**Petrol crop-spraying helicopter, remotely piloted**

**Who needs it**
- Spray contractors and farm co-operatives with wet, steep or small fields where a tractor can't go.
- A specialist maker sells it through dealers, who repair it with hand tools and standard wearing parts.

**What it must do**
- Carry 12 litres (12 kg) of spray.
- Cover a 5 m swath from 2 to 4 m height.
- Spray a full load within 12 minutes, with fuel for at least 20 minutes of flight.
- Hover at full take-off mass on a 35 °C day.
- Stay controllable down to the ground if the engine stops.
- Let the engine be stopped by radio, on a lost link, and by a switch on the machine.

**Limits**
- Empty mass: 30 kg. Take-off mass: 47 kg.
- Size for transport, main blades off: 2.5 m long, 1.45 m wide, 0.75 m high.
- At least 60 mm between ground and spray gear, for stubble.
- Landings of 2 g at full mass.
- One person can roll it, empty, across a firm yard.

**Fits with**
- Standard 110-degree agricultural fan tips, at 3 bar.
- 12 V field chargers.

**Environment**
- Pesticide mist, dust, wash water, petrol and engine vibration.

**Volume and cost**
- 300 a year.
- A middle-priced professional machine: cost matters, but not ahead of reliability in the season.

## Design

**What 47 kg asks of the rotor**

Take-off weight is 461 N. Hover power falls as the rotor grows. In 35 °C air (1.15 kg/m³) a 2.41 m disc of 4.56 m² needs 461^1.5 / √(2 × 1.15 × 4.56) = 3.1 kW ideally. With a figure of merit of 0.58, assumed for a small two-blade rotor, that is 5.3 kW, or 42 N m at 1,190 rpm. A 1.8 m rotor would need 7.1 kW.

I take a bought 120 cc water-cooled flat twin of 9.2 kW. Tail rotor, gearing and generator bring hover to about 6.7 kW, which leaves reserve for climbing. The smaller rotor would use most of it.

**Getting from 7,500 to 1,190 rpm**

The ratio is 6.3. One bevel pair with a 12-tooth pinion would need a crown of 76 teeth, 190 mm across at module 2.5. The frame is 160 mm wide inside. So a toothed belt takes 25:35 and the bevels 12:54, with a 135 mm crown. The belt also lifts the drive 118 mm, to the boom's height, so one input shaft passes under the mast and drives the tail shaft behind it.

The engine gives 11.7 N m. The belt pulls 11.7 / 0.0318 = 370 N, against a rated 1,500 N. Two sprag bearings in the upper pulley hold 60 N m against 16.4, and let the rotors run on when the engine stops. A centrifugal clutch frees the rotors at idle.

The 20 mm mast takes 70 N m at peak. At its 8 mm cross hole the torsional section is about 1,040 mm³, so shear is 67 MPa, before the hole's notch and fatigue, which I must still work out.

**A head that holds 10 kN**

Each main blade weighs about 1.06 kg, centred 607 mm out: 1.06 × 0.607 × 124.6² = 10 kN. The two pulls meet in one 15 mm spindle. It rocks on a teeter pin against rubber dampers, so flapping puts little bending into the mast. The grips' ball bearings slide on the spindle, and thrust bearings alone take the pull. With the grip it is 10.4 kN, or 285 MPa in the M8 end screw, against 640 MPa yield at grade 8.8; preload and fatigue remain to be calculated.

The fork's cheeks stand clear of the blade, so bending governs the 12 mm blade bolt: 5,000 N × 11.5 mm / 170 mm³ = 340 MPa. That is under a third of grade 12.9's yield, some 1,100 MPa.

**Blades without a mould**

At 600 main blades a year I rout phenolic laminate in two hollow halves and bond them. A stainless rod loops round the root bush and carries the pull. Past the loop, one 8 mm leg alone would see 10,000 / 50.3 = 199 MPa, against 205 MPa yield for annealed 304: cold-drawn rod is needed unless the laminate provably helps. A 4 × 900 mm brass rod in the nose brings the balance to an estimated 0.5 mm ahead of the pitch axis; without it, balance would lie about 1 mm behind and invite flutter.

**Moving the blades**

Three servos stand around the mast. I allow 5 N m of pitching moment a blade. On a 52 mm arm that is 96 N a link, or 64 N for each servo in collective: 1.5 N m on its 24 mm horn, against 3 N m rated.

At the tail, 1.2 N m on a 16 mm horn and a 68:30 fork give 170 N at the pitch ring. The fork pushes from both sides, so the sleeve can't cock. The tail blades' own moment must be measured.

**The long tail**

Anti-torque is 42 / 1.415 = 30 N in hover and 49 N at peak. The 400 mm tail rotor gives an estimated 62 N.

Its shaft is 12 mm thick, with a 10 mm seat for the hub. A 10 mm shaft may whirl at about 7,550 rpm, only 11% above its speed; at 12 mm that rises to 7,550 × 1.2² = 10,900 rpm, to be confirmed on a stand. The tail blade bolts are 6 mm. At 5 mm they would bend to about 760 MPa, against some 1,100 MPa yield; at 6 mm it is 760 × (5/6)³ = 440 MPa.

An 8 mm shaft runs down the boom on three rubber-mounted bearings. On stiff supports a 310 mm span whirls near 10,000 rpm, against 5,360 running; how far the rubber lowers that must be measured. With two bearings the 404 mm spans would whirl near 5,900, too close.

A 45 × 1.5 mm boom held only at the frame, with some 2.3 kg at its end, would sway at about 9 Hz, and the rotor would pass through that on every start. Two braces raise its first modes to an estimated 27 to 33 Hz, between once and twice rotor speed. Each brace buckles at π² × 69,000 × 527 / 651² = 850 N and carries an estimated 370 N.

**Liquid that doesn't upset the trim**

One tank 200 mm ahead of the mast would shift the balance by 12 × 200 / 47 = 51 mm as it empties. Two rotationally moulded tanks, centred 14 mm behind the mast, shift it by 4 mm. Both drain through a tee into one pump.

A spray boom as wide as the swath can't fit the transport width. Two nozzles 1,250 mm apart sit under the middle half of the rotor, and the downwash spreads the spray.

**Frame, legs and shell**

Two 3 mm laser-cut 6061 plates carry everything, with sawn bars and milled bulkheads between. At 300 a year this needs no casting tools, and dowels bring gearbox, engine and bulkhead into line.

Legs are bent 50 × 6 mm 7075 bar. At 2 g each takes 231 N at 230 mm from its outer bolts: 53 N m over 234 mm³ is 227 MPa, under half of yield. One skid touching first could double that to 454 MPa, against 503; if landing tests bend the legs, they need thicker bar. Two small wheels ahead of the skids touch when the tail is lifted about 9 degrees.

The shell is formed ASA sheet in two halves. The intake duct sits on the radiator, so it is moulded in glass-filled nylon.

**Heat, wires and hoses**

Two fans draw an estimated 0.13 m³/s through the nose radiator. At 5.5 kW that air warms by 37 K, to 72 °C. If the engine maker's figure for coolant heat in hover is higher, the radiator must grow.

The generator charges a 12.8 V battery. A board in a sealed box fuses each load except the starter, which has its own heavy lead from the battery. Signal leads run mainly on the left and ignition leads mainly on the right. The compass stands on the boom, about 0.7 m from the ignition unit. Fuel, coolant and spray hoses are routed separately.

**Building and servicing it**

Gearbox, mast and servos are built first. The left plate then takes engine, belt and bulkhead; cross bars and the right plate close the frame. Legs, exhaust, radiator, boom, tail, electronics, spray gear and head follow, and the shell goes on last. Each main blade comes off with one bolt. Bearings, belt, seals and rod ends are standard. Changing the belt is a workshop job: the exhaust and the front bulkhead come off, and the side plates must first be freed from the bulkhead's dowels.

**Check against the brief**

- Payload: missed by a little. The parts add up to about 33.85 kg; with 1.6 kg of fuel, 11.55 kg of liquid remains within 47 kg. The tanks hold about 6 litres each, counted to the brim of their necks; whether 12 litres fit is to be measured, and if not, they must be enlarged. For a full load the handbook caps petrol at 1.15 kg, weighed into an empty tank: 33.85 + 12 + 1.15 = 47.0 kg, with nothing to spare, and 1.15 / (0.5 × 6.7) hours is 20.6 minutes.
- Empty mass, 30 kg: missed, by 3.85 kg. I see no cheap cure: can the buyer accept 33.85 kg?
- Take-off mass, 47 kg: within reach only with that reduced load or the capped petrol; to be weighed.
- Swath: to be tested.
- Spraying time: met by calculation. Two 015 tips give 1.2 litres a minute at 3 bar, so 10 minutes, against 12.
- Fuel: 2.2 litres lasts about 29 minutes at 0.5 kg/kWh, but the 1.15 kg allowed with a full load only 20.6; to be tested.
- Hover at 35 °C: power suffices by calculation; cooling to be tested.
- Descent without engine: the freewheel allows it; to be tested.
- Engine stop by radio, lost link and switch: provided; to be tested.
- Transport size: met, at about 2,255 × 1,284 × 672 mm with the tail rotor at any angle, within 2,500 × 1,450 × 750.
- Ground clearance: 71 mm under the nozzles unloaded, but only an estimated 65 mm once the legs sag under full mass, against 60; to be measured.
- 2 g landing: legs hold by calculation if all four share it; uneven landings and welded skids to be tested.
- Rolling by one person: to be tested.
- Standard tips: they fit, but 3 bar isn't shown. At 4 bar the pump gives 2 litres a minute and the tips pass 1.4, so a pressure regulator must be added. 12 V charging: met only with a charger for lithium iron phosphate cells and a plug to match the keyed socket, so both must come with the machine; the parts list lacks them yet.
- Chemicals, dust, washing and vibration: to be tested.
- Dealer repair: met in part. Most wearing parts are standard, but clutch shoes, head dampers and the tail's bronze sleeve are special; the belt is slow to change, and repair times are to be tested. I ask the buyer whether dealers may stock those three as special spares.
- Cost: not costed.

A weak spot I don't accept for flight:

- Main-blade flutter margin depends on stiff controls, so the first pair runs on a stand. A wall must shield it, and if the blades flutter they need a heavier nose rod.

The model that follows has neither that heavier rod nor the pressure regulator, and doesn't yet specify cold-drawn rod for the blades' loops. I won't release it until the tail shaft's whirling speed is confirmed, the main blades have run without flutter, the sums and tests above are passed and the buyer has answered.

design.py (build123d, millimetres) builds the pieces and their assembly, and ends with product, the parts list, where each made piece names the folder of its shop programs. Its other words: bodies: what moves as one, the first standing still; joins: how the copies of a body hold; joints: a tree, each at 0 in the pose drawn; loops: pins that close a linkage; couples: gears, screws, belts and cables; cables: drawn only; order: each copy with the way it comes from, and how far; show: about six seconds of the product at work; carries: the load of its use; yearly: how many are made in a year; spec: the ratings, loads, sizes and flows of such a product; drives: what moves each axis; tools: tool points with their payload; balances: it walks, flies, swims or balances. Part 1 of 5:

FILE: design.py
"""Petrol crop-spraying helicopter, 12 litre class. The mast is the z axis, x runs aft, y to the right."""
import contextlib
import functools
import itertools
import math

from build123d import *


# ---- Main axes
HUB_Z, BOOM_Z, TAIL_X, TAIL_Y = 645, 385, 1415, 105
ROTOR_R, TAIL_R = 1205, 200
ROTOR_ANGLE, TAIL_ANGLE = -78, 120  # first main blade from +x; first tail blade from +x toward +z
PITCH, TAIL_PITCH = 5, 7.5  # middle of each range
CRANK_Z = 267  # leaves a 480-8M belt 2.6 of slack for its idler

# ---- Shell. Rows: x, top z, then half width and z of shoulder, waist, cheek and bilge
SHELL = [(-637, 406, 14, 402, 18, 384, 19, 362, 15, 325),
         (-630, 412, 37, 406, 42, 385, 43, 361, 36, 324),
         (-610, 425, 57, 415, 64, 388, 66, 360, 57, 323),
         (-570, 444, 72, 432, 82, 394, 85, 360, 76, 321),
         (-480, 482, 86, 467, 100, 410, 111, 368, 103, 312),
         (-400, 511, 97, 494, 115, 424, 140, 378, 132, 290),
         (-315, 537, 106, 518, 132, 436, 178, 388, 172, 250),
         (-240, 556, 114, 536, 146, 444, 215, 394, 209, 210),
         (-215, 562, 116, 541, 149, 446, 221, 395, 215, 203),
         (-150, 576, 122, 553, 155, 448, 223, 396, 217, 200),
         (-95, 583, 126, 560, 158, 448, 222, 396, 216, 198),
         (10, 588, 129, 565, 160, 448, 186, 390, 178, 190),
         (115, 586, 128, 563, 157, 448, 160, 370, 152, 185),
         (190, 580, 124, 558, 150, 446, 153, 355, 146, 185),
         (270, 568, 114, 548, 137, 442, 140, 345, 133, 185),
         (355, 548, 98, 530, 116, 438, 118, 360, 110, 255),
         (440, 516, 72, 502, 85, 432, 85, 385, 76, 320),
         (520, 475, 38, 466, 46, 428, 46, 398, 40, 352)]
SHELL_WALL, SHELL_SEAM, SHELL_END = 2, 0.2, 510
FRONT_HEM = [(-645, 337), (-608, 336), (-560, 347), (-465, 338), (-360, 304), (-285, 264), (-228, 229)]
REAR_HEM = [(278, 210), (335, 281), (415, 338), (SHELL_END, 372)]
TANK_WINDOW = (-102, 126, 438)  # front, back, top
STRAPS, STRAP_HALF, STRAP_T, STRAP_GAP = {"Front": (-240, -102), "Rear": (140, 478)}, 18, 3, 0.2  # under the seam
SEAM_Y, SEAM_SCREWS = -9, {"Nose": (358, 382), "Front": (-228, -114), "Rear": (150, 256, 362, 468)}  # z on the nose, x on the back
MAST_OPENING = (10, 105)  # centre x, radius
INTAKE = [(-622, 0), (-622, 47, 48), (-520, 73, 400), (-430, 87, 600), (-345, 95, 300), (-288, 91, 60), (-254, 76, 10), (-254, 58, 10), (-283, 28, 40), (-283, 0)]
DUCT = [(-201, -9), (-201, 45, 50), (-89, 70, 400), (6, 83, 600), (96, 92, 300), (160, 91, 60), (198, 77, 12), (198, -9)]  # the intake, seen along the radiator's axis
DUCT_CROWN = (35.3, 1675, 290)  # height, radius along and across
VANE_X, NOSE_VANE, VANE_Y, VANE_FILLET, DRAFT = -22, -168, 28, 1.3, 1.05
LOUVRES, LOUVRE_X, LOUVRE_LENGTH = ((405, 8), (417, 5.2), (427, 5.2), (437, 5.2)), -166, 88  # z and width of each
SHELL_POSTS = {"Front": (-122, 222, 372), "Middle": (165, 154.5, 355), "Rear": (272, 134.6, 238)}  # mid wall

# ---- Spray tanks. Rows: z, half length, inner and outer face from the neck, fullness
TANK_X, TANK_Y, TANK_Z, TANK_WALL = 14, 222, 142, 3
TANK = [(0, 58, 54, 40, 3), (25, 78, 64, 60, 3), (70, 93, 73, 78, 3), (130, 102, 78, 90, 3),
        (185, 101, 78, 89, 3), (225, 92, 74, 75, 3), (250, 72, 64, 58, 2.6)]
NECK_D, NECK_H, NECK_DOME, NECK_PITCH, NECK_THREAD = 90, 32, 10, 2, 20
SUMP_D, SUMP_H, OUTLET_D, OUTLET_END, OUTLET_THREAD, OUTLET_BARB = 40, 8, 24, -26, 11, (30, -44)
TANK_TOP = TANK_Z + TANK[-1][0]
BEAM_W, BEAM_H, BEAM_HALF, BEAM_BARS = 100, 26, 330, 36
ARM_D, ARM_Z, ARM_ROOT, NOZZLE_Y, SLIT = 20, 13, 290, 625, 2
ARM_SCREWS = [(x, y) for x in (-16, 16) for y in (9, 31)]
STAY_SCREWS, STAY_Y, STAY_T, PUMP_PORTS = (-16, 16), 89, 3, (21, 44)
ARM_TIES, BOOM_TIES = (420, 530), (660, 674, 770, 870, 1205)

# ---- Landing gear
LEG_X, LEG_W, LEG_T, LEG_TOP, LEG_LEAN, LEG_R = (-225, 260), 50, 6, 208, 18, 90
TRACK, SKID_D, LOOP_R = 290, 16, 52
LOOP_X, SKID_ENDS = (-283, 318), (-200, 220)
FOOT_HOLES, LOOP_HOLES = [(-14, 19), (14, 19), (0, 37)], [(0, 2 * LOOP_R - 20), (0, 2 * LOOP_R + 20)]
LEG_BARS, TAB_T, FORK_T = 15, 3, 6
WHEEL_X, WHEEL_UP, WHEEL_D, BOSS_D, BOSS_ENDS = -395, 46, 70, 14, (-6, 12)
SKID_PLANE = Plane((0, TRACK, SKID_D / 2), x_dir=(1, 0, 0), z_dir=Vector(0, -1, 0).rotate(Axis.X, LEG_LEAN))  # z points inboard

# ---- Frame
FRAME_Y, PLATE_T, DECK_T, DECK_Z, BAR = 80, 3, 2, 425, 12
PLATE_Y, BAR_HOLES = FRAME_Y + PLATE_T, (20, 60)
PLATE = [(-494, 411, 8), (-494, 431, 8), (-342, 487, 20), (-310, 487, 20), (-245, DECK_Z, 30), (310, DECK_Z, 5), (310, LEG_TOP, 10),
         (62, LEG_TOP, 20), (62, TANK_Z, 4), (-34, TANK_Z, 4), (-34, LEG_TOP, 20), (-256, LEG_TOP, 15), (-320, 244, 10), (-320, 407, 15)]
PLATE_WINDOWS = [(-213, -103, 225, 308), (-295, -235, 262, 400), (-205, -142, 325, 402), (-88, -10, 232, 330), (8, 140, 232, 345),
                 (158, 255, 232, 335), (72, 150, 362, 404), (198, 272, 352, 404), (-400, -300, 422, 449), (-30, 30, 364, 408), (-14, 42, 162, 210)]  # x0, x1, z0, z1
FRONT_BARS, REAR_BARS, TRAY_BARS = (-228, -112), (133, 301), (-18, 148)
BARS = [*((x + s * LEG_BARS, LEG_TOP + BAR / 2) for x in LEG_X for s in (-1, 1)), *((x, LEG_TOP + BAR / 2) for x in TRAY_BARS),
        *((TANK_X + s * BEAM_BARS, TANK_Z + BAR / 2) for s in (-1, 1)), *((x, DECK_Z - BAR / 2) for x in FRONT_BARS + REAR_BARS)]
CLAMP_X, CLAMP_BOLT, CLAMP_SCREW = (180, 286), 30, 6.5

# ---- Engine, clutch, belt, exhaust and cooling
ENGINE_X, ENGINE_FACE, FRONT_FACE = -165, -215, -304
ENGINE_BOLTS = [(y, z) for y in (-30, 30) for z in (-26, 26)]
MOUNT_SCREWS, FRONT_SCREWS = (-26, 0, 26), (-4, 30, 90, 124)  # above the crankshaft
MOUNT_DOWELS, FRONT_DOWELS = (-13, 13), (13, 107)
DOWEL_SLIP, DOWEL_SLOT = 4.03, 6  # a side plate slips over each pair of 4 m6 dowels with one hole and one slot
BELT_SPAN, BELT_X, PULLEY_W, BELT_W, PULLEY_TEETH = BOOM_Z - CRANK_Z, -272, 27, 25, (25, 35)
IDLER, IDLER_D, IDLER_TRAVEL, IDLER_FLOAT, BELT_BACK = (52.5, 52), 50, 5, 0.3, 2.4  # to the left of the crankshaft and above it, on the slack side
CLUTCH_X, SHOE_PIVOT, DRUM_BORE, FLANGE_R, SLEEVE_PIN = -233, 27, 80, 30, 6
THROTTLE_X = -90
EXHAUST_Y, EXHAUST_PAD, EXHAUST_RUN, EXHAUST_RISE, EXHAUST_BOLT = 102, 40, 215, 18, 19
SILENCER_D, SILENCER_HALF, PIPE_D, PIPE_R, PIPE_BEND, PIPE_LEGS = 64, 117, 30, 45, 111, (46, 36)
EXHAUST_WAY, EXHAUST_UP = (Vector(way).rotate(Axis.Y, EXHAUST_RISE) for way in ((-1, 0, 0), (0, 0, 1)))
SILENCER = Vector(ENGINE_X, 0, CRANK_Z) + EXHAUST_WAY * EXHAUST_RUN
HANGER_Y, HANGER_BOLT, HANGER_W, HANGER_LEAN = 54, 119, 24, 24
RADIATOR_PLANE = Plane((-422, 0, 444), x_dir=Vector(1, 0, 0).rotate(Axis.Y, -20), z_dir=Vector(0, 0, 1).rotate(Axis.Y, -20))
RADIATOR_T, RADIATOR_BOLTS, DIVIDER_SCREWS = 32, (-60, 90), [(x, y) for x in (-115, 115) for y in (-14, 14)]
FAN, FAN_T, FANS, FAN_BOLTS = 92, 38, [(-47, 0), (47, 0)], [(x, y) for x in (-41.25, 41.25) for y in (-41.25, 41.25)]
SHROUD_Z, SHROUD_SCREWS, RADIATOR_OUTLET = -22, [(x, y) for x in (-110, 110) for y in (-30, 30)], (-114, 50)
PUMP_Y, PUMP_BOLTS = 50, (-10, 14)
FUEL_X, FUEL_SIZE, PAD_T = 65, (150, 140, 126), 6

# ---- Main gearbox, measured from the crossing of its shafts
MODULE, PINION_TEETH, CROWN_TEETH, DRIVE_TEETH, TAIL_TEETH = 2.5, 12, 54, 14, 11
PINION, CROWN = (PINION_TEETH, CROWN_TEETH, 18, 0.2), (CROWN_TEETH, PINION_TEETH, 18, -0.2)  # teeth, mate, face, shift
DRIVE_GEAR, TAIL_GEAR = (DRIVE_TEETH, TAIL_TEETH, 6, 0), (TAIL_TEETH, DRIVE_TEETH, 6, 0)
CASE_BORE, CASE_BOTTOM, CASE_TOP, CASE_FRONT, CASE_REAR, CASE_SEAT = 146, -26, 33, -100, 90, 76
COVER_Z, TOWER_H, TOWER_R, TOWER_SEAT = BOOM_Z + CASE_TOP + 5, 77, 31, 50
COVER_SPIGOT, COVER_GLAND = CASE_BORE - 0.1, (CASE_BORE + 3.1, 2.8)  # the gland's diameter and depth; it squeezes the cover's O-ring by 20%
COVER_SCREWS = [(x, y) for x in (-59, 59) for y in (-59, 59)] + [(-88, -16), (-88, 16)]
GUIDE_SCREWS, CAP_SCREWS = [(83, -16), (83, 16)], [(x, y) for x in (-15, 15) for y in (-15, 15)]
CASE_SCREW_X, CASE_SCREW_Z, STAY_SCREW_Z, CASE_DOWELS = (-47, 47), (-16, 22), 1, [(-59, 14), (59, 14)]
BREATHER, DRAIN = (54, -28), (-45, 30)
INPUT_ENDS, PINION_PIN, COUPLING_X = (-325, 122), -70.5, 104  # the pinion is pinned behind its teeth, beside the bearings
MAST_D, MAST_ENDS, CROWN_PIN = 20, (402, 628), 33

# ---- Controls and head
SWASH_Z, SWASH_DROP, SWASH_R, RING_R, SERVO_ANGLES = 553, 12, 70, 42, (0, 120, 240)
HORN, SERVO_LINK, DRIVER_LINK, PITCH_LINK, ROD_END = 24, 88, 44, 97, 18
BIG_LUGS = [(x, y) for x in (-20, 56) for y in (-9, 9)]
SMALL_LUGS = [(x, y) for x in (-14, 34) for y in (-5, 5)]
SERVO_R, SERVO_Z, BRACKET_SCREWS = SWASH_R - HORN, SWASH_Z - SWASH_DROP - SERVO_LINK, [(33, 40), (51, 40)]
RING_SEAT = -16.5  # underside of the bearing between the rings
RING_SKIRT = [(45, -21, -18.5), (42.5, -18.5, RING_SEAT), (45, RING_SEAT, -9.5), (48.5, -9.5, -5.5)]  # grooved to DIN 471
RING_BORE = [(31, -21, -6), (34.96, -6, 6)]
GUIDE_X, GUIDE_H, GUIDE_T = 97, 150, 3
HUB_BOLT, HUB_CHEEK, HUB_FOOT, HUB_SLIT, LEVER_X = -38, 20.2, -57, -24, -14  # the cheeks stand 0.4 wider than the bolt's shoulder is long
TEETER_D, TEETER_SEAT, HUB_SIDE, DAMPER_D, DAMPER_SEAT = 25, 28, 21, 28, (17, 28)
SPINDLE_D, GRIP_BEARINGS, THRUST_SEAT, SPINDLE_END = 15, (30, 73), 80, 94
ARM_R, ARM_SEAT, ARM_CHANNEL, ARM_PLAY, GRIP_SCREWS = 52, 18, 12, 0.14, (43, 65)
LEVER_Z = SWASH_Z + DRIVER_LINK - HUB_Z
MAIN_BLADE = dict(bolt=125, hole=12, root=19, thick=18, flat=150, blend=250, tip=ROTOR_R, chord=90, bush=18, spar=8,
                  skin=(1.5, 1.1, 1), cell=(-4, 58), cells=3, weight=(4, 900))  # skin at a cell's front, middle and back; the nose weight's diameter and length
TAIL_BLADE = dict(bolt=50, hole=6, root=9, thick=7, flat=62, blend=92, tip=TAIL_R, chord=44, bush=8, spar=3, skin=(1, 1, 1), cell=(-1, 24), cells=1)
GLUE = 0.1  # play of a glued seat
MAIN_FLAT, TAIL_FLAT = 17.7, 10.2  # each fork is 0.4 wider than its bolt's shoulder is long

# ---- Tail
PLUG_ENDS, PLUG_NOSE, GEAR_WAY = (-62, -26), -31, 39  # the drive gear goes in through this bore, and the plug's nose seals it
BOOM_D, BOOM_ENDS, DRIVE_ENDS, CARRIER_X = 45, (165, TAIL_X + PLUG_NOSE), (127, TAIL_X - 10), (430, 740, 1050)
COMPASS_X, BRACE_X, GUARD_X, COLLAR_DROP, COLLAR_TOP, EYE_Y = (535, 603), 935, 1285, 34, 32, 14
BRACE_FOOT, BRACE_HEAD = Vector(296, PLATE_Y + 6, 252), Vector(BRACE_X, EYE_Y, BOOM_Z - COLLAR_DROP)
BRACE_D, BRACE_LENGTH = 12, round((BRACE_HEAD - BRACE_FOOT).length) - 2 * ROD_END - 6
GUARD = [(GUARD_X, BOOM_Z - COLLAR_DROP), (1400, 103), (1468, 103), (1468, BOOM_Z + 12)]
GUARD_D, GUARD_R, TAIL_SHAFT_ENDS = 6, 24, (-34, TAIL_Y + 8)
PLUG_SEAT, PLUG_SCREWS, TAIL_CAP_R, GEAR_PIN, DRIVE_PIN = 42.5, (-43, -51), 23, 22, 142
TAIL_HORN, RING_Y, YOKE_Y, TAIL_BALL, TAIL_LINK, STUB_END = 16, 52, 70, (20, 17), 33, 35.5
FORK_PIVOT, RING_DROP, FORK_HALF, KEEPER_R = 30, 38, 18.5, 16  # the pitch fork's pivot above the tail shaft and its ball below
TAIL_CAP_END, TAIL_FILLER, TAIL_DRAIN = 39, (-8, 10), (-22, 0)
TAIL_SHAFT_D, TAIL_HUB_D, TAIL_CHAMFER, TAIL_BEARING, TAIL_SPACER_D = 12, 10, 0.4, 29, 14.5  # the hub sits on a reduced end
SLEEVE_BORE = TAIL_SHAFT_D + 0.08  # slides on the chrome after the yoke is pressed on
TAIL_SERVO = (-22, -50, TAIL_HORN - RING_DROP)

# ---- Electrics
BATTERY, IGNITION, BOTTLE, MAIN_FUSE = (sum(FRONT_BARS) / 2, -BAR_HOLES[0]), (-146, 48), (-200, 48), (-170, -68)
BOARD, CONTROLLER, RADIO = (217, -38), (182, 42), (258, 42)
BOARD_SIZE, BOARD_T, BOARD_HOLES = (130, 72), 2.4, [(x, y) for x in (-60, 60) for y in (-31, 31)]
BOARD_Z, BOX_H, LID_Z, LID_T, BOX_WALL, BOX_RIM = 12, 43, 44.4, 5, 2, 4  # above the deck; the lid squeezes its 2 mm gasket to 1.4
PLUG_ROWS = {-24: ("fans", "ignition", "spray pump", "coolant pump", "stop switch", "battery"), 24: ("servo 3", "servo 2", "servo 1", "throttle servo", "tail servo", "controller")}
PLUGS = {name: (19 * (k - 2.5), y) for y, row in PLUG_ROWS.items() for k, name in enumerate(row)}  # each lies under its gland
SWITCH, CHARGE_SOCKET = (297, 223), (297, 292)  # the switch lies just behind the hem of the shell; the fuel filler has this place on the right
LOOM_BORE, LOOM_CLIPS, SWITCH_CLIP = 18, [(100, 412), (-75, 412)], (286, 343)
LEAD_BORE, LEAD_CLIPS, FUEL_CLIPS = 10, [(200, 343), (248, 343)], [(149, 280), (-1, 280)]
PUMP_CLIPS = [*FUEL_CLIPS, (-95, 216), (-270, 228)]  # they lead the coolant pump's cable under the exhaust

# ---- Standard parts
PRESS = 0.01  # bearing seats are this much under size
SLIP = 0.02  # play of a bearing's standing ring, where it is pushed on by hand
FRONT_SEATS = (32 + SLIP, 32 - PRESS)  # the front bulkhead slips over the clutch drum's bearing, and brings the input shaft's with it
SEAL_LEAD, SEAL_ANGLE = 1.2, 20  # length and angle of an O-ring's lead-in, to ISO 3601-2
SEAL_FLARE = SEAL_LEAD * math.tan(math.radians(SEAL_ANGLE))
COARSE = {3: 0.5, 4: 0.7, 5: 0.8, 6: 1, 8: 1.25, 10: 1.5}
CORE = {3: 2.5, 4: 3.3, 5: 4.2, 6: 5, 8: 6.8}
CAP_HEADS = {3: (5.5, 2.5), 4: (7, 3), 5: (8.5, 4), 6: (10, 5), 8: (13, 6), 10: (16, 8)}  # head, key
LOCK_NUTS = {3: (5.5, 2.4, 4), 4: (7, 3.2, 5), 5: (8, 4.7, 6.2), 6: (10, 5.2, 7), 8: (13, 6.8, 9.2), 10: (16, 8.4, 11.4)}  # flats, hexagon, height
BEARINGS = {"6004": (20, 27, 42, 12), "6201": (12, 18.4, 32, 10), "6902": (15, 19.2, 28, 7), "6001": (12, 17.1, 28, 8), "6900": (10, 13.8, 22, 6), "6802": (15, 17.9, 24, 5),
            "6801": (12, 14.9, 21, 5), "698": (8, 11.5, 19, 6), "688": (8, 10, 16, 5), "6809": (45, 49.2, 58, 7), "CSK17": (17, 24.5, 40, 12)}  # bore, between rings, outside, width

X, Y, Z = Vector(1, 0, 0), Vector(0, 1, 0), Vector(0, 0, 1)
CUT, KEEP = Mode.SUBTRACT, Mode.INTERSECT


# ======== Features
def at(point, z=Z, x=None):
    """A place: its origin, and where its z and x axes point."""
    z = Vector(z).normalized()
    x = Vector(x) if x is not None else (X if abs(z.X) < 0.9 else Y)
    return Plane(Vector(point), x_dir=x - z * x.dot(z), z_dir=z).location


def polar(radius, count, start=0, z=0):
    return [Vector(radius, 0, z).rotate(Axis.Z, start + 360 * k / count) for k in range(count)]


def level(points, z):
    return [Vector(x, y, z) for x, y in points]


def outline(corners, plane=Plane.XY):
    """A face from corners (x, y) or (x, y, radius)."""
    points, runs = [Vector(c[:2]) for c in corners], []
    for i, (corner, p) in enumerate(zip(corners, points)):
        a, b = (points[i - 1] - p).normalized(), (points[(i + 1) % len(points)] - p).normalized()
        half, r = math.radians(a.get_angle(b)) / 2, sum(corner[2:])
        runs.append([p + a * r / math.tan(half), p + (a + b).normalized() * (r / math.sin(half) - r), p + b * r / math.tan(half)] if r else [p])
    edges = []
    for run, following in zip(runs, runs[1:] + runs[:1]):
        edges += [Edge.make_three_point_arc(*run)] if len(run) == 3 else []
        edges += [Edge.make_line(run[-1], following[0])] if (run[-1] - following[0]).length > 1e-6 else []
    return Face(Wire(edges)).transform_shape(plane.reverse_transform)


def oblong(x0, x1, y0, y1, r=0):
    return [(x0, y0, r), (x1, y0, r), (x1, y1, r), (x0, y1, r)]


def prism(corners, way, start, end, mode=Mode.ADD):
    """Extrudes corners in (y, z), (x, z) or (x, y) along "x", "y" or "z"."""
    plane, along = {"x": (Plane.YZ, X), "y": (Plane.XZ, Y), "z": (Plane.XY, Z)}[way]
    extrude(outline(corners, Plane(along * start, plane.x_dir, plane.z_dir)), end - start, along, mode=mode)


def bosses(d, length, points, way=Z, mode=Mode.ADD):
    add([Solid.make_cylinder(d / 2, length, Plane(at(p, way))) for p in points], mode=mode)


def holes(d, depth, points, way=Z):
    bosses(d, depth, points, way, CUT)


def tapped(d, depth, points, way=Z):
    """Blind threads, drilled three pitches deeper."""
    holes(d, depth, points, way)
    holes(CORE[d], depth + 3 * COARSE[d], points, way)


def dowel_holes(points, way):
    """Reamed for a 4 x 10 dowel that stands out by a side plate's thickness."""
    depth = 10 - PLATE_T
    holes(4, depth, points, way)
    add([Solid.make_cone(1.9, 0.1, 1.1, Plane(at(Vector(p) + way * depth, way))) for p in points], mode=CUT)  # the drill's point


def hexagon(flats, start, end, mode=Mode.ADD):
    prism([(p.X, p.Y) for p in polar(flats / math.sqrt(3), 6)], "z", start, end, mode)


def turned(outside, inside=(), edge=0.5):
    """Revolves steps (diameter, from, to) about z; outer corners get a lead-in chamfer."""
    inside = inside or [(0, outside[0][1], outside[-1][2])]
    points = [Vector(d / 2, z) for d, *ends in outside for z in ends] + [Vector(d / 2, z) for d, *ends in inside for z in ends][::-1]
    corners = []
    for i, p in enumerate(points):
        a, b = points[i - 1] - p, points[(i + 1) % len(points)] - p
        broken = edge and a.cross(b).Z < 0 and min(a.length, b.length) > 2.2 * edge and (i < 2 * len(outside) or p.X >= 4)
        corners += [p + a.normalized() * edge, p + b.normalized() * edge] if broken else [p]
    revolve(outline([(p.X, p.Y) for p in corners], Plane.XZ), Axis.Z)


def ring(bore, outside, length, edge=0):
    with BuildPart() as piece:
        turned([(outside, 0, length)], [(bore, 0, length)], edge)
    return piece.part


def between(rows, x):
    """The row at x, on smooth curves that never overshoot the given rows."""
    rates = [[(v - u) / (b[0] - a[0]) for u, v in zip(a, b)] for a, b in zip(rows, rows[1:])]
    slopes = [rates[0], *([2 * p * q / (p + q) if p * q > 0 else 0 for p, q in zip(a, b)] for a, b in zip(rates, rates[1:])), rates[-1]]
    k = max([0] + [i for i, row in enumerate(rows[:-1]) if row[0] <= x])
    h = rows[k + 1][0] - rows[k][0]
    t = (x - rows[k][0]) / h
    return [(1 + 2 * t) * (1 - t) ** 2 * a + t * (1 - t) ** 2 * h * p + t * t * (3 - 2 * t) * b + t * t * (t - 1) * h * q
            for a, b, p, q in zip(rows[k], rows[k + 1], slopes[k], slopes[k + 1])]


# ======== Shell and tanks
def shell_poles(x):
    """Poles of the shell's half section at x: crowned panels between rounded creases."""
    _, top, *rest = between(SHELL, x)
    corners = [Vector(x, 0, top), *(Vector(x, y, z) for y, z in zip(rest[::2], rest[1::2])), Vector(x, 0, rest[7] - rest[6] / 8)]
    poles = [corners[0]]
    for a, b, crown, near in zip(corners, corners[1:], (0.03, 0.03, 0, 0.005, 0), (0.25, 0.25, 0.25, 0.12, 0.2)):
        bulge = Vector(0, a.Z - b.Z, b.Y - a.Y) * crown
        poles += [a + (b - a) * near + bulge, b + (a - b) * near + bulge, b]
    return poles


@functools.cache
def shell_body(wall=0):
    """The right half of the fuselage as a solid, or the room inside a wall."""
    stations = [-637, -633, -624, -608, -580, -540, -495, -445, -395, -345, -300, -265, -240, -218, -190, -150,
                -105, -55, 0, 55, 110, 165, 220, 275, 330, 380, 430, 475, 520]
    sections = []
    for x in stations:
        poles, fore, aft = shell_poles(x), shell_poles(x - 0.5), shell_poles(x + 0.5)
        normals = [(poles[min(i + 1, 15)] - poles[max(i - 1, 0)]).cross(aft[i] - fore[i]).normalized() for i in range(16)]
        shift = wall * normals[7].X
        points = [p + n * wall + (a - f) * (shift - wall * n.X) for p, n, f, a in zip(poles, normals, fore, aft)]
        for end, inner in ((0, 1), (-1, -2)):
            points[end] += (points[inner] - points[end]) * (points[end].Y / (points[end].Y - points[inner].Y))
        sections.append(Wire([Edge.make_bspline(points, [0] * 3 + list(range(14)) + [13] * 3, 3), Edge.make_line(points[-1], points[0])]))
    return Solid.make_loft(sections)


def shell_side():
    """What stays of the shell, seen from the side."""
    front, back, top = TANK_WINDOW
    with BuildSketch() as side:
        with BuildLine():
            Spline(*FRONT_HEM)
            Polyline(FRONT_HEM[-1], (front, FRONT_HEM[-1][1]), (front, top), (back, top), (back, REAR_HEM[0][1]), REAR_HEM[0])
            Spline(*REAR_HEM)
            Polyline(REAR_HEM[-1], (SHELL_END, 620), (FRONT_HEM[0][0], 620), FRONT_HEM[0])
        make_face()
        fillet(side.vertices().filter_by(lambda v: abs(v.Y - top) < 0.1), 18)
        for z, width in LOUVRES:
            with Locations((LOUVRE_X, z)):
                SlotOverall(LOUVRE_LENGTH, width, mode=CUT)
        with Locations(*[(x, z) for x, _, z in SHELL_POSTS.values()]):
            Circle(5, mode=CUT)
    return side.sketch


@functools.cache
def make_right_shell():
    skin, room = shell_body(), Pos(0, -0.05, 0) * shell_body(SHELL_WALL)
    side = Plane.XZ.offset(-SHELL_SEAM) * shell_side()
    with BuildPart() as shell:
        add(skin)
        add(room, mode=CUT)
        extrude(side, 260, Y, mode=KEEP)
        prism(INTAKE, "z", 395, 615, CUT)
        holes(2 * MAST_OPENING[1], 100, [(MAST_OPENING[0], 0, 520)])
    return shell.part


def back_point(x, y):
    section = Edge.make_bspline(shell_poles(x), [0] * 3 + list(range(14)) + [13] * 3, 3)
    return Vector(x, y, (section @ (abs(y) / section.length)).Z)


def seam_screws(which):
    """Where the screws of one strap meet the skin; z points outward."""
    if which == "Nose":
        return [Plane(at((SHELL[0][0], SEAM_Y, z), -X)) for z in SEAM_SCREWS[which]]
    points = [(back_point(x, SEAM_Y), back_point(x + 1, SEAM_Y), back_point(x, SEAM_Y + 1)) for x in SEAM_SCREWS[which]]
    return [Plane(at(p, (aft - p).cross(right - p))) for p, aft, right in points]


def make_left_shell():
    right = make_right_shell()
    with BuildPart() as shell:
        mirror(right, Plane.XZ)
        for screw in (screw for which in SEAM_SCREWS for screw in seam_screws(which)):
            holes(3.5, 5, [screw.origin + screw.z_dir], -screw.z_dir)
    return shell.part


def seam_strap(which):
    """Bonded into the right half, it laps under the left one and carries the seam's inserts."""
    under = SHELL_WALL + STRAP_GAP
    room = shell_body(under)
    with BuildPart() as strap:
        if which == "Nose":
            prism(oblong(-14, 14, SEAM_SCREWS[which][0] - 8, SEAM_SCREWS[which][1] + 8, 3), "x", SHELL[0][0] + SHELL_WALL + GLUE, SHELL[0][0] + under + STRAP_T)
        else:
            prism(oblong(*STRAPS[which], -1, STRAP_HALF), "z", 450, 600)
            add(room, mode=KEEP)
            add(Pos(0, -0.05, -STRAP_T) * room, mode=CUT)
            mirror(about=Plane.XZ)
        for screw in seam_screws(which):
            bosses(9, 5, [screw.origin - screw.z_dir * (under + 1)], -screw.z_dir)
            holes(4, 10, [screw.origin], -screw.z_dir)
    return strap.part


def make_nose_strap():
    return seam_strap("Nose")


def make_front_strap():
    return seam_strap("Front")


def make_rear_strap():
    return seam_strap("Rear")


def make_intake_divider():
    """A black duct from the intake down to the radiator, with two long vanes and two cross vanes."""
    top, along, across = DUCT_CROWN
    axis = Axis((0, 0, top - along), Y)
    roof = Solid.revolve(Face(Wire.make_circle(across, Plane((0, 0, top - across), -Z, X))).rotate(axis, -10), 20, axis)
    wall, height, ledge = 2.6, 52, 3.5
    base, crest = 1.6, 1.6 - height * math.tan(math.radians(DRAFT))
    rim = outline(DUCT[::-1])
    outside = Solid.extrude_taper(rim, Z * height, DRAFT)
    inside = Solid.extrude_taper(Face(rim.outer_wire().offset_2d(-base - crest)), Z * (height - wall), DRAFT).mirror(Plane.XY.offset(height / 2))
    with BuildPart() as cells:
        add(inside)
        prism([(VANE_Y - base, 0), (VANE_Y + base, 0), (VANE_Y + crest, height), (VANE_Y - crest, height)], "x", -210, 210, CUT)
        for x in (VANE_X, NOSE_VANE):
            prism([(x - base, 0), (x + base, 0), (x + crest, height), (x - crest, height)], "y", -9, 90, CUT)
    rounded = [cell.fillet(VANE_FILLET, cell.edges().filter_by(lambda e: e.center().Z < height - 1)) for cell in cells.solids()]
    with BuildPart() as divider:
        add(outside)
        add(rounded, mode=CUT)
        for (x0, x1), (y0, y1) in itertools.product(((-104, VANE_X - ledge), (VANE_X + ledge, 104)), ((-9, VANE_Y - ledge), (VANE_Y + ledge, 61))):
            prism(oblong(x0, x1, y0, y1, 4), "z", 0, wall, CUT)
        add(outside, mode=KEEP)
        add(roof, mode=KEEP)
        split(bisect_by=Plane.ZX)
        mirror(about=Plane.XZ)
        holes(4.5, wall, DIVIDER_SCREWS)
    return divider.part


@functools.cache
def tank_body(wall=0):
    """An egg with a flat back, standing on z = 0 under its neck; +y is outboard. Its sump locates it in the beam and drains it dry."""
    height, sections = TANK[-1][0], []
    def girth(z):
        _, half, inner, outer, full = between(TANK, z)
        turns = [(math.cos(k * math.pi / 12), math.sin(k * math.pi / 12)) for k in range(24)]
        return [Vector(half * c, (outer if s > 0 else inner) * s) / (abs(c) ** full + abs(s) ** full) ** (1 / full) + Vector(0, 0, z) for c, s in turns]
    for k in range(7):
        z = wall + (height - 2 * wall) * (0, 0.12, 0.3, 0.52, 0.74, 0.9, 1)[k]
        here, below, above, points = girth(z), girth(z - 0.5), girth(z + 0.5), []
        for i, p in enumerate(here):
            n = (here[(i + 1) % 24] - here[i - 1]).cross(above[i] - below[i]).normalized()
            points.append(p - Vector(n.X, n.Y) * wall / (1 - n.Z ** 2))
        sections.append(Wire([Edge.make_spline(points, periodic=True, parameters=list(range(25)))]))
    egg = Solid.make_loft(sections)
    egg = egg.fillet(9 - wall, [face.edge() for face in egg.faces().filter_by(GeomType.PLANE)])
    r, z, top = NECK_D / 2 - wall, height - wall, height + NECK_H + NECK_DOME - wall
    neck = outline([(0, z - 5), (r + 2 + wall, z - 5), (r + 2 + wall, z), (r, z, 1 + wall), (r, top, 7 - wall), (0, top)], Plane.XZ)
    wide, narrow, floor, end = SUMP_D / 2 - wall, OUTLET_D / 2 - wall, wall - SUMP_H, wall + OUTLET_END
    sump = outline([(0, 8), (wide + 2 + wall, 8), (wide + 2 + wall, wall), (wide, wall, 1 + wall), (wide, floor, 4 - wall),
                    (narrow, floor, 1 + wall), (narrow, end, 1), (0, end)], Plane.XZ)
    return egg.fuse(*(Solid.revolve(face, 360, Axis.Z) for face in (neck, sump))).clean()


def make_spray_tank():
    skin, room = tank_body(), tank_body(TANK_WALL)
    with BuildPart() as tank:
        add(skin)
        add(room, mode=CUT)
        holes(NECK_D + 10, 20, [(0, 0, TANK[-1][0] + NECK_H)])
        holes(OUTLET_D - 2 * TANK_WALL - 1, 6, [(0, 0, OUTLET_END)])
    return tank.part


def fuel_body(wall=0):
    length, width, height = FUEL_SIZE
    with BuildPart() as body:
        Box(height - 2 * wall, width - 2 * wall, length - 2 * wall)
        fillet(body.edges(), 24 - wall)
        r, z = 22 - wall, length / 2 - wall
        revolve(outline([(0, z - 5), (26, z - 5), (26, z), (r, z, 2 + wall), (r, z + 22, 6 - wall), (0, z + 22)], Plane.XZ), Axis.Z)
    return body.part


def make_fuel_tank():
    # 2.2 litres, under the gearbox
    skin, room = fuel_body(), fuel_body(TANK_WALL)
    with BuildPart() as tank:
        add(skin)
        add(room, mode=CUT)
        holes(24, 30, [(0, 0, FUEL_SIZE[0] / 2)])
    return tank.part


# ======== Frame
def side_fixings():
    """For each thing between the side plates, x and z of its M5 screws and of its dowels."""
    mount, wall = ENGINE_FACE - 5, FRONT_FACE - 6
    return {"case": ([(x, BOOM_Z + z) for x in CASE_SCREW_X for z in CASE_SCREW_Z], [(x, BOOM_Z + z) for x, z in CASE_DOWELS]),
            "mount": ([(mount, CRANK_Z + z) for z in MOUNT_SCREWS], [(mount, CRANK_Z + z) for z in MOUNT_DOWELS]),
            "bulkhead": ([(wall, CRANK_Z + z) for z in FRONT_SCREWS], [(wall, CRANK_Z + z) for z in FRONT_DOWELS]),
            "bars": (BARS, []),
            "clamps": ([(x, BOOM_Z + s * CLAMP_SCREW) for x in CLAMP_X for s in (-1, 1)], [])}


def dowel_slots():
    """The second dowel of each pair stands in a slot that points at the first, so that their distance is free."""
    pairs = [[Vector(p) for p in dowels] for _, dowels in side_fixings().values() if dowels]
    with BuildSketch() as slots:
        with Locations(*[at(second, Z, second - first) for first, second in pairs]):
            SlotOverall(DOWEL_SLOT, DOWEL_SLIP)
    return slots.sketch


def make_side_plate():
    servo_z, slots = CRANK_Z + SERVO_LINK, dowel_slots()
    with BuildPart() as plate:
        prism(PLATE, "z", 0, PLATE_T)
        for window in PLATE_WINDOWS:
            prism(oblong(*window, 10), "z", 0, PLATE_T, CUT)
        prism(oblong(THROTTLE_X - 30.3, THROTTLE_X + 10.3, servo_z - 10.3, servo_z + 10.3, 1), "z", 0, PLATE_T, CUT)
        for screws, dowels in side_fixings().values():
            holes(5.5, PLATE_T, screws)
            if dowels:
                holes(DOWEL_SLIP, PLATE_T, dowels[:1])
        extrude(slots, PLATE_T, Z, mode=CUT)
        holes(5.5, PLATE_T, [(x, BOOM_Z + STAY_SCREW_Z) for x in CASE_SCREW_X])
        holes(5.5, PLATE_T, [(p.X, p.Z) for p in (RADIATOR_PLANE.from_local_coords((x, 0)) for x in RADIATOR_BOLTS)])
        holes(4.5, PLATE_T, [(x, z) for x, _, z in (*SHELL_POSTS.values(), BRACE_FOOT)])
        holes(3, PLATE_T, [(THROTTLE_X - x, servo_z + z) for x, z in SMALL_LUGS] + LOOM_CLIPS + LEAD_CLIPS + PUMP_CLIPS + [SWITCH_CLIP])
        holes(12.2, PLATE_T, [SWITCH, CHARGE_SOCKET])
    return plate.part


def make_cross_bar():
    with BuildPart() as bar:
        Box(BAR, 2 * FRAME_Y, BAR)
        for s in (-1, 1):
            tapped(5, 10, [(0, s * FRAME_Y, 0)], -s * Y)
            holes(5, BAR, [(0, s * y, -BAR / 2) for y in BAR_HOLES])
    return bar.part


def deck(bars, screws=(), small=(), windows=(), large=()):
    with BuildPart() as sheet:
        prism(oblong(bars[0] - 8, bars[1] + 8, 1 - FRAME_Y, FRAME_Y - 1, 6), "z", 0, DECK_T)
        holes(5.5, DECK_T, [(x, s * BAR_HOLES[1]) for x in bars for s in (-1, 1)])
        for d, points in ((5.5, large), (4.5, screws), (3.4, small)):
            if points:
                holes(d, DECK_T, points)
        for window in windows:
            prism(oblong(*window), "z", 0, DECK_T, CUT)
    return sheet.part


def feet(*units):
    return [(x, y + s * 14) for x, y in units for s in (-1, 1)]


def fuse_feet():
    return [(MAIN_FUSE[0] + y, MAIN_FUSE[1]) for _, y in feet((0, 0))]


def make_front_deck():
    x, y = BATTERY
    return deck(FRONT_BARS, feet(IGNITION, BOTTLE) + fuse_feet(), large=[(bar, y) for bar in FRONT_BARS], windows=[(x - 39, x + 39, y - 24, y + 24, 8)])


def make_rear_deck():
    x, y = BOARD
    return deck(REAR_BARS, feet(RADIO), [(x + u, y + v) for u, v in BOARD_HOLES], [(x - 50, x + 50, y - 24, y + 24, 8)])


def make_fuel_tray():
    notches = [(FUEL_X - 14, FUEL_X + 14, s * FRAME_Y - 10, s * FRAME_Y + 10, 1) for s in (-1, 1)]
    return deck(TRAY_BARS, windows=notches + [(FUEL_X + x - 14, FUEL_X + x + 14, -45, 45, 10) for x in (-54, 54)])


def make_fan_plate():
    x, y = RADIATOR_OUTLET
    with BuildPart() as plate:
        prism([(-116, -71, 4), (116, -71, 4), (116, 71, 4), (x + 9, 71, 2), (x + 9, y - 10, 4), (-116, y - 10, 2)], "z", 0, DECK_T)
        holes(FAN - 4, DECK_T, FANS)
        holes(4.5, DECK_T, SHROUD_SCREWS + [(x + u, y + v) for x, y in FANS for u, v in FAN_BOLTS])
    return plate.part


def make_engine_mount():
    with BuildPart() as mount:
        prism(oblong(-FRAME_Y, FRAME_Y, -36, 36), "z", 0, 10)
        holes(40.1, 10, [(0, 0)])  # pilot of the crankcase
        holes(6.6, 10, ENGINE_BOLTS)
        for s in (-1, 1):
            prism(oblong(s * 51 - 11, s * 51 + 11, -26, 26, 6), "z", 0, 10, CUT)
            tapped(5, 10, [(s * FRAME_Y, z, 5) for z in MOUNT_SCREWS], -s * X)
            dowel_holes([(s * FRAME_Y, z, 5) for z in MOUNT_DOWELS], -s * X)
    return mount.part


def seats(d, depth, points, way=Z):
    """Bearing seats with a lead-in."""
    holes(d, depth, points, way)
    add([Solid.make_cone(d / 2 + 0.5, d / 2, 0.5, Plane(at(p, way))) for p in points], mode=CUT)


def make_front_bulkhead():
    shafts = [(0, 0), (0, BELT_SPAN)]
    with BuildPart() as wall:
        prism([(-FRAME_Y, -12), (-60, -22, 10), (60, -22, 10), (FRAME_Y, -12), (FRAME_Y, 132), (20, 142, 30), (-20, 142, 30), (-FRAME_Y, 132)], "z", 0, 12)
        prism([(-63, 24, 12), (33, 24, 7), (33, 67, 7), (63, 67, 7), (63, 96, 12), (-63, 96, 12)], "z", 0, 12, CUT)
        with BuildSketch(Pos(IDLER)):
            SlotCenterToCenter(2 * IDLER_TRAVEL, 8.4)
        extrude(amount=12, mode=CUT)
        for span in ((-63, -31), (26, 63)):
            prism(oblong(*span, -12, 15, 7), "z", 0, 12, CUT)
        holes(5, 12, [(s * HANGER_Y, HANGER_BOLT) for s in (-1, 1)])
        for shaft_axis, d in zip(shafts, FRONT_SEATS):
            seats(d, 10, [shaft_axis])
        holes(27, 12, shafts)
        holes(8, 12, [(FLANGE_R, BELT_SPAN)])  # speed sensor
        holes(5, 12, [(28 - PUMP_Y, z) for z in PUMP_BOLTS])
        for s in (-1, 1):
            tapped(5, 10, [(s * FRAME_Y, z, 6) for z in FRONT_SCREWS], -s * X)
            dowel_holes([(s * FRAME_Y, z, 6) for z in FRONT_DOWELS], -s * X)
    return wall.part


def make_boom_clamp():
    """One half; a pair stands 1 apart, so that the bolts squeeze the boom."""
    with BuildPart() as clamp:
        prism([(-FRAME_Y, 0.5), (FRAME_Y, 0.5), (FRAME_Y, 12.5), (37, 12.5, 6), (37, 29, 2), (-37, 29, 2), (-37, 12.5, 6), (-FRAME_Y, 12.5)], "z", -6, 6)
        holes(BOOM_D, 12, [(0, 0, -6)])
        for s in (-1, 1):
            holes(5.5, 29, [(s * CLAMP_BOLT, 0, 0)], Y)
            tapped(5, 10, [(s * FRAME_Y, CLAMP_SCREW, 0)], -s * X)
    return clamp.part


def shell_post(which):
    length = SHELL_POSTS[which][1] - PLATE_Y + 4
    with BuildPart() as post:
        turned([(10, 0, length - 8), (7, length - 8, length)])
        tapped(4, 10, [(0, 0, 0)])
        tapped(4, 10, [(0, 0, length)], -Z)
    return post.part


def make_front_post():
    return shell_post("Front")


def make_middle_post():
    return shell_post("Middle")


def make_rear_post():
    return shell_post("Rear")


# ======== Landing gear
def leg_path():
    foot = SKID_PLANE.from_local_coords((0, 2, SKID_D / 2 + TAB_T + LEG_T / 2))
    top = LEG_TOP - LEG_T / 2
    return [Vector(0, 6, top), foot + SKID_PLANE.y_dir * ((top - foot.Z) / SKID_PLANE.y_dir.Z), foot]


def make_leg():
    with BuildPart() as leg:
        with BuildLine():
            FilletPolyline(*leg_path(), radius=LEG_R)
        with BuildSketch(Plane(at(leg_path()[0], Y))):
            Rectangle(LEG_W, LEG_T)
        sweep()
        holes(5.5, LEG_T, [(s * LEG_BARS, y, LEG_TOP) for s in (-1, 1) for y in BAR_HOLES], -Z)
        holes(4.5, 20, [SKID_PLANE.from_local_coords(p) for p in FOOT_HOLES + LOOP_HOLES], SKID_PLANE.z_dir)
    return leg.part


def make_skid():
    (front, back), top = LOOP_X, 2 * LOOP_R
    with BuildPart() as skid:
        with BuildLine():
            Line((SKID_ENDS[0], top), (front, top))
            ThreePointArc((front, top), (front - LOOP_R, LOOP_R), (front, 0))
            Line((front, 0), (back, 0))
            ThreePointArc((back, 0), (back + LOOP_R, LOOP_R), (back, top))
            Line((back, top), (SKID_ENDS[1], top))
        with BuildSketch(Plane(at((SKID_ENDS[0], top), -X, Z))):
            Circle(SKID_D / 2)
            Circle(SKID_D / 2 - 2, mode=CUT)
        sweep()
    return skid.part


def make_foot_tab():
    with BuildPart() as tab:
        prism([(-25, -3, 2), (25, -3, 2), (22, 26, 8), (11, 46, 5), (-11, 46, 5), (-22, 26, 8)], "z", 0, TAB_T)
        holes(4.5, TAB_T, FOOT_HOLES)
    return tab.part


def make_loop_tab():
    (_, low), (_, high) = LOOP_HOLES
    with BuildPart() as tab:
        with BuildSketch() as plan:
            add(outline(oblong(-6, 6, low, high)))
            with Locations(*LOOP_HOLES):
                Circle(10)
            fillet(plan.vertices().filter_by(lambda v: abs(abs(v.X) - 6) < 0.01), 4)
        extrude(amount=TAB_T)
        holes(4.5, TAB_T, LOOP_HOLES)
    return tab.part


def make_wheel_fork():
    centre = (LOOP_X[0] - WHEEL_X, LOOP_R - WHEEL_UP)
    with BuildPart() as fork:
        with BuildSketch():
            add(outline([(-13, -13, 12), (75, -24), (75, 50), (-13, 9, 12)]))
            add(outline([(16, -7, 3), (75, -15), (75, 40), (16, 12, 3)]), mode=CUT)
            SlotOverall(17.2, 14.2, rotation=90, mode=CUT)  # the axle boss stands level in the leaning fork
            with Locations(centre):
                Circle(LOOP_R + SKID_D / 2 + 0.1, mode=CUT)
        extrude(amount=FORK_T / 2, both=True)
    return fork.part


def make_axle_boss():
    with BuildPart() as boss:
        turned([(BOSS_D, *BOSS_ENDS)], [(6, *BOSS_ENDS)])
    return boss.part

def make_wheel():
    with BuildPart() as wheel:
        turned([(WHEEL_D, 0, 15.6)], [(8.2, 0, 15.6)], edge=1.5)
        with BuildSketch() as gaps:
            Circle(WHEEL_D / 2 - 7)
            Circle(9, mode=CUT)
            with PolarLocations(WHEEL_D / 4, 5):
                Rectangle(WHEEL_D / 2, 5, mode=CUT)
            fillet(gaps.vertices(), 3.2)
        extrude(amount=16, mode=CUT)
    return wheel.part


# ======== Clutch and belt drive
def make_clutch_hub():
    with BuildPart() as hub:
        turned([(72, 0, 6), (25, 6, 19)], [(15, 0, 19)])
        prism(oblong(0, 9.8, -2.5, 2.5), "z", 0, 19, CUT)  # keyway to DIN 6885
        holes(6, 6, polar(SHOE_PIVOT, 3))
    return hub.part


def sector(corners, start, angle):
    revolve(outline(corners, Plane.XZ).rotate(Axis.Z, start), Axis.Z, angle)


def make_clutch_shoe():
    r = DRUM_BORE / 2 - 2
    with BuildPart() as shoe:
        sector([(14, 0), (r, 0), (r, 15.6), (21.3, 15.6), (21.3, 10.2), (16, 10.2), (16, 15.6), (14, 15.6)], -18, 108)  # grooved for the garter spring
        holes(8.05, 16, [(SHOE_PIVOT, 0)])
    return shoe.part


def make_clutch_drum():
    """Measured from the pulley's shoulder."""
    with BuildPart() as drum:
        turned([(DRUM_BORE + 5, -34, -7), (30, -7, 0), (12, 0, 42)])
        holes(DRUM_BORE, 24, [(0, 0, -34)])
        seats(22 - PRESS, 6, [(0, 0, -10)])
        holes(16, 7, [(0, 0, -10)])
        prism(oblong(-2, 2, 10, 26, 2), "x", 3.5, 7, CUT)  # keyseat to DIN 6885
    return drum.part


def pulley_d(teeth):
    """Outside diameter of an HTD 8M pulley."""
    return round(teeth * 8 / math.pi - 1.37, 2)


def pulley_grooves(teeth):
    r = pulley_d(teeth) / 2
    groove = outline([(r + 1, -3.1), (r + 1, 3.1), (r - 3.5, 2.45, 2.6), (r - 3.5, -2.45, 2.6)])
    extrude([groove.rotate(Axis.Z, 360 * (k + 0.5) / teeth) for k in range(teeth)], PULLEY_W, Z, mode=CUT)


def make_engine_pulley():
    with BuildPart() as pulley:
        turned([(pulley_d(PULLEY_TEETH[0]), 0, PULLEY_W)], [(12, 0, PULLEY_W)])
        pulley_grooves(PULLEY_TEETH[0])
        prism(oblong(0, 7.8, -2, 2), "z", 0, PULLEY_W, CUT)
        holes(12, PULLEY_W, polar(18, 6, 30))
    return pulley.part


def make_input_pulley():
    # The sprags drive through their press fit, which stays tight in the radiator's warm air
    with BuildPart() as pulley:
        turned([(pulley_d(PULLEY_TEETH[1]), 0, PULLEY_W)], [(40 - 6 * PRESS, 0, PULLEY_W)])
        pulley_grooves(PULLEY_TEETH[1])
        holes(12, PULLEY_W, [p for k, p in enumerate(polar(FLANGE_R + 1, 12)) if k % 4])
        tapped(3, 8, polar(FLANGE_R, 3))
        tapped(3, 8, polar(FLANGE_R, 3, z=PULLEY_W), -Z)
    return pulley.part


def make_pulley_flange():
    with BuildPart() as flange:
        turned([(95, 0, 1.5)], [(34, 0, 1.5)], 0)
        holes(3.4, 1.5, polar(FLANGE_R, 3))
    return flange.part


def make_pulley_spacer():
    return ring(12.1, 17, BELT_X - PULLEY_W - FRONT_FACE, 0.3)


def make_idler_roller():
    seat = 28 - 3 * PRESS  # the outer rings turn, and stay tight when the roller is warm
    with BuildPart() as roller:
        turned([(IDLER_D, 0, PULLEY_W)], [(seat, 0, 8), (25, 8, PULLEY_W - 8), (seat, PULLEY_W - 8, PULLEY_W)])
    return roller.part


def make_idler_axle():
    """A bolt through it clamps its collar over the bulkhead's slot. The bearings' inner rings stand still, and slip on between collar and washer."""
    end = BELT_X - FRONT_FACE
    with BuildPart() as axle:
        turned([(12 - SLIP, -IDLER_FLOAT, PULLEY_W), (16, PULLEY_W, PULLEY_W + 1), (24, PULLEY_W + 1, end)], [(8.2, -IDLER_FLOAT, end)], 0.3)
    return axle.part


def make_sprag_spacer():
    return ring(17.2, 22, PULLEY_W - 24, 0.3)


def make_sprag_sleeve():
    """An n6 seat for the sprags, pinned to the input shaft."""
    with BuildPart() as sleeve:
        turned([(23, -2 * SLEEVE_PIN, 0), (17.02, 0, PULLEY_W)], [(12.02, -2 * SLEEVE_PIN, PULLEY_W)])
        holes(4, 24, [(0, -12, -SLEEVE_PIN)], Y)
    return sleeve.part


def collar(bore, nose):
    """A set collar whose nose touches a bearing's inner ring only."""
    with BuildPart() as piece:
        turned([(nose, 0, 1), (bore + 12, 1, 10)], [(bore + 0.02, 0, 10)], 0.3)
        holes(4, bore, [(bore / 4, 0, 5.5)], X)
    return piece.part


def make_input_collar():
    return collar(12, 17)


def make_mast_collar():
    return collar(MAST_D, 26)


def make_drive_collar():
    return collar(8, 11)


def make_silencer():
    with BuildPart() as can:
        turned([(SILENCER_D, -SILENCER_HALF, SILENCER_HALF)], [(SILENCER_D - 2, -SILENCER_HALF, SILENCER_HALF)], 0)
        holes(22.2, SILENCER_D, [(0, 0, s * EXHAUST_Y) for s in (-1, 1)], -X)
        holes(PIPE_D + 0.2, SILENCER_D, [(0, 0, 0)], X.rotate(Axis.Z, -EXHAUST_RISE))  # the tail pipe leaves level, below the fans
    return can.part


def make_silencer_end():
    return ring(0, SILENCER_D, 1)


def make_header():
    return ring(20, 22, EXHAUST_RUN - EXHAUST_PAD - 20)


def exhaust_face(bore, thickness):
    with BuildPart() as flange:
        prism(oblong(-15, 15, -26, 26, 10), "z", 0, thickness)
        holes(bore, thickness, [(0, 0)])
        holes(5.5, thickness, polar(EXHAUST_BOLT, 2, 90))
    return flange.part


def make_exhaust_flange():
    return exhaust_face(22.2, 3)


def hanger_path():
    """Along the stay's front face: its foot beyond the silencer's tangent, its knee and its top."""
    up = Z.rotate(Axis.Y, HANGER_LEAN)
    touch, x = SILENCER + Y.cross(up) * SILENCER_D / 2, FRONT_FACE - 13
    return [touch - up * 6, touch + up * ((x - touch.X) / up.X), Vector(x, 0, CRANK_Z + HANGER_BOLT + 9)]


def make_silencer_stay():
    """Stiff against the silencer's shaking, and limp along the headers, which grow 1 mm when hot."""
    foot, knee, top = hanger_path()
    heel, elbow = foot + X.rotate(Axis.Y, HANGER_LEAN), knee + X - Z * math.tan(math.radians(HANGER_LEAN / 2))
    with BuildPart() as stay:
        prism([(foot.X, foot.Z), (knee.X, knee.Z, 3), (top.X, top.Z), (top.X + 1, top.Z), (elbow.X, elbow.Z, 4), (heel.X, heel.Z)], "y", -HANGER_W / 2, HANGER_W / 2)
        holes(5.5, 1, [(top.X, 0, CRANK_Z + HANGER_BOLT)], X)
    return stay.part


def make_tail_pipe():
    with BuildPart() as pipe:
        with BuildLine():
            Line((0, 0), (PIPE_LEGS[0], 0))
            bend = JernArc((PIPE_LEGS[0], 0), (1, 0), PIPE_R, PIPE_BEND)
            PolarLine(bend @ 1, PIPE_LEGS[1], PIPE_BEND)
        with BuildSketch(Plane(at((0, 0), X, Z))):
            Circle(PIPE_D / 2)
            Circle(PIPE_D / 2 - 1.5, mode=CUT)
        sweep()
    return pipe.part


# ======== Gearboxes
def bevel(teeth, mate, face, shift):
    """A straight bevel gear with 20 degree stub teeth, its apex at the origin and its back toward +z:
    the blank's corners (r, z) from toe root round to heel root, and one flank and the floor of a gap at the heel."""
    cone, r = math.atan2(teeth, mate), MODULE * teeth / 2
    back, toe = r / math.cos(cone), 1 - face * math.sin(cone) / r
    hollow = 0.2 * MODULE * (max(teeth, mate) == DRIVE_TEETH)  # the tail gears' gaps have round floors
    root, tip = MODULE * (shift - 1.05) + hollow, MODULE * (shift + 0.8)

    def heel(height):
        return r + height * math.cos(cone), r / math.tan(cone) - height * math.sin(cone)

    def involute(radius):
        angle = math.acos(min(1, back * math.cos(math.radians(20)) / radius))
        return math.tan(angle) - angle
    gap = MODULE * (math.pi / 2 - 2 * shift * math.tan(math.radians(20))) + 0.16  # with backlash
    flank = []
    for k in range(6):
        radius = back + root + (tip + 0.6 - root) * k / 5
        half = gap / 2 / back + involute(radius) - involute(back)
        x, z = heel(radius * math.cos(half) - back)
        flank.append(Vector(x, radius * math.sin(half), z))
    floor = [flank[0], Vector(flank[0].X - hollow * math.cos(cone), 0, flank[0].Z + hollow * math.sin(cone)), Vector(flank[0].X, -flank[0].Y, flank[0].Z)]
    return [tuple(v * toe for v in heel(root - hollow - 0.5)), tuple(v * toe for v in heel(tip)), heel(tip), heel(root - hollow - 0.5)], flank, floor, toe


def bevel_gaps(gear):
    _, flank, floor, toe = bevel(*gear)
    other = [Vector(p.X, -p.Y, p.Z) for p in flank]
    ends = [Wire([Edge.make_spline([p * f for p in flank]), Edge.make_line(flank[-1] * f, other[-1] * f),
                  Edge.make_spline([p * f for p in other[::-1]]), Edge.make_spline([p * f for p in floor[::-1]])]) for f in (toe - 0.03, 1.02)]
    gap = Solid.make_loft(ends, ruled=True)
    add([gap.rotate(Axis.Z, 360 * k / gear[0]) for k in range(gear[0])], mode=CUT)


def make_pinion():
    rim = bevel(*PINION)[0]
    with BuildPart() as gear:
        revolve(outline([(6, 38), (8.5, 38), (8.5, rim[1][1]), *rim[1:], (9, rim[3][1]), (9, CASE_SEAT), (6.5, CASE_SEAT), (6, CASE_SEAT - 0.5)], Plane.XZ), Axis.Z)
        bevel_gaps(PINION)
        holes(4, 20, [(0, -10, -PINION_PIN)], Y)
    return gear.part


def make_crown_gear():
    rim = bevel(*CROWN)[0]
    with BuildPart() as gear:
        revolve(outline([(10, 17), (45, 17), *rim, (rim[3][0], 22), (17, 22), (17, 42), (13, 42), (13, 44), (10.5, 44), (10, 43.5)], Plane.XZ), Axis.Z)
        bevel_gaps(CROWN)
        holes(6, 40, [(-20, 0, CROWN_PIN)], X)
        holes(16, 5, polar(32, 6, 30, 17))
    return gear.part


def small_bevel(size, bore, nose, end):
    """Its nose bears on a bearing's inner ring."""
    rim = bevel(*size)[0]
    with BuildPart() as gear:
        revolve(outline([(bore / 2, rim[0][1]), *rim, (8, rim[3][1]), (8, 26), (nose / 2, 26), (nose / 2, end), (bore / 2, end)], Plane.XZ), Axis.Z)
        bevel_gaps(size)
        holes(3, 20, [(-10, 0, GEAR_PIN)], X)
    return gear.part


def make_drive_gear():
    return small_bevel(DRIVE_GEAR, 8, 11, 27)


def make_tail_gear():
    return small_bevel(TAIL_GEAR, TAIL_SHAFT_D, TAIL_SPACER_D, TAIL_BEARING)


def case_plan():
    with BuildSketch() as plan:
        Circle(CASE_BORE / 2 + 4)
        add(outline(oblong(CASE_FRONT, CASE_REAR, -26, 26)))
        with Locations((-53, 0), (53, 0)):
            Rectangle(26, 2 * FRAME_Y)
        fillet(plan.vertices().filter_by(lambda v: abs(math.hypot(v.X, v.Y) - CASE_BORE / 2 - 4) < 0.01 and abs(v.Y) > 1), 6.5)
    return plan.sketch


def seal_bore(d, depth, top):
    """A bore down the z axis that squeezes an O-ring, with its lead-in."""
    r = d / 2
    revolve(outline([(0, top), (0, top - depth), (r, top - depth), (r, top - SEAL_LEAD), (r + SEAL_FLARE, top)], Plane.XZ), Axis.Z, mode=CUT)
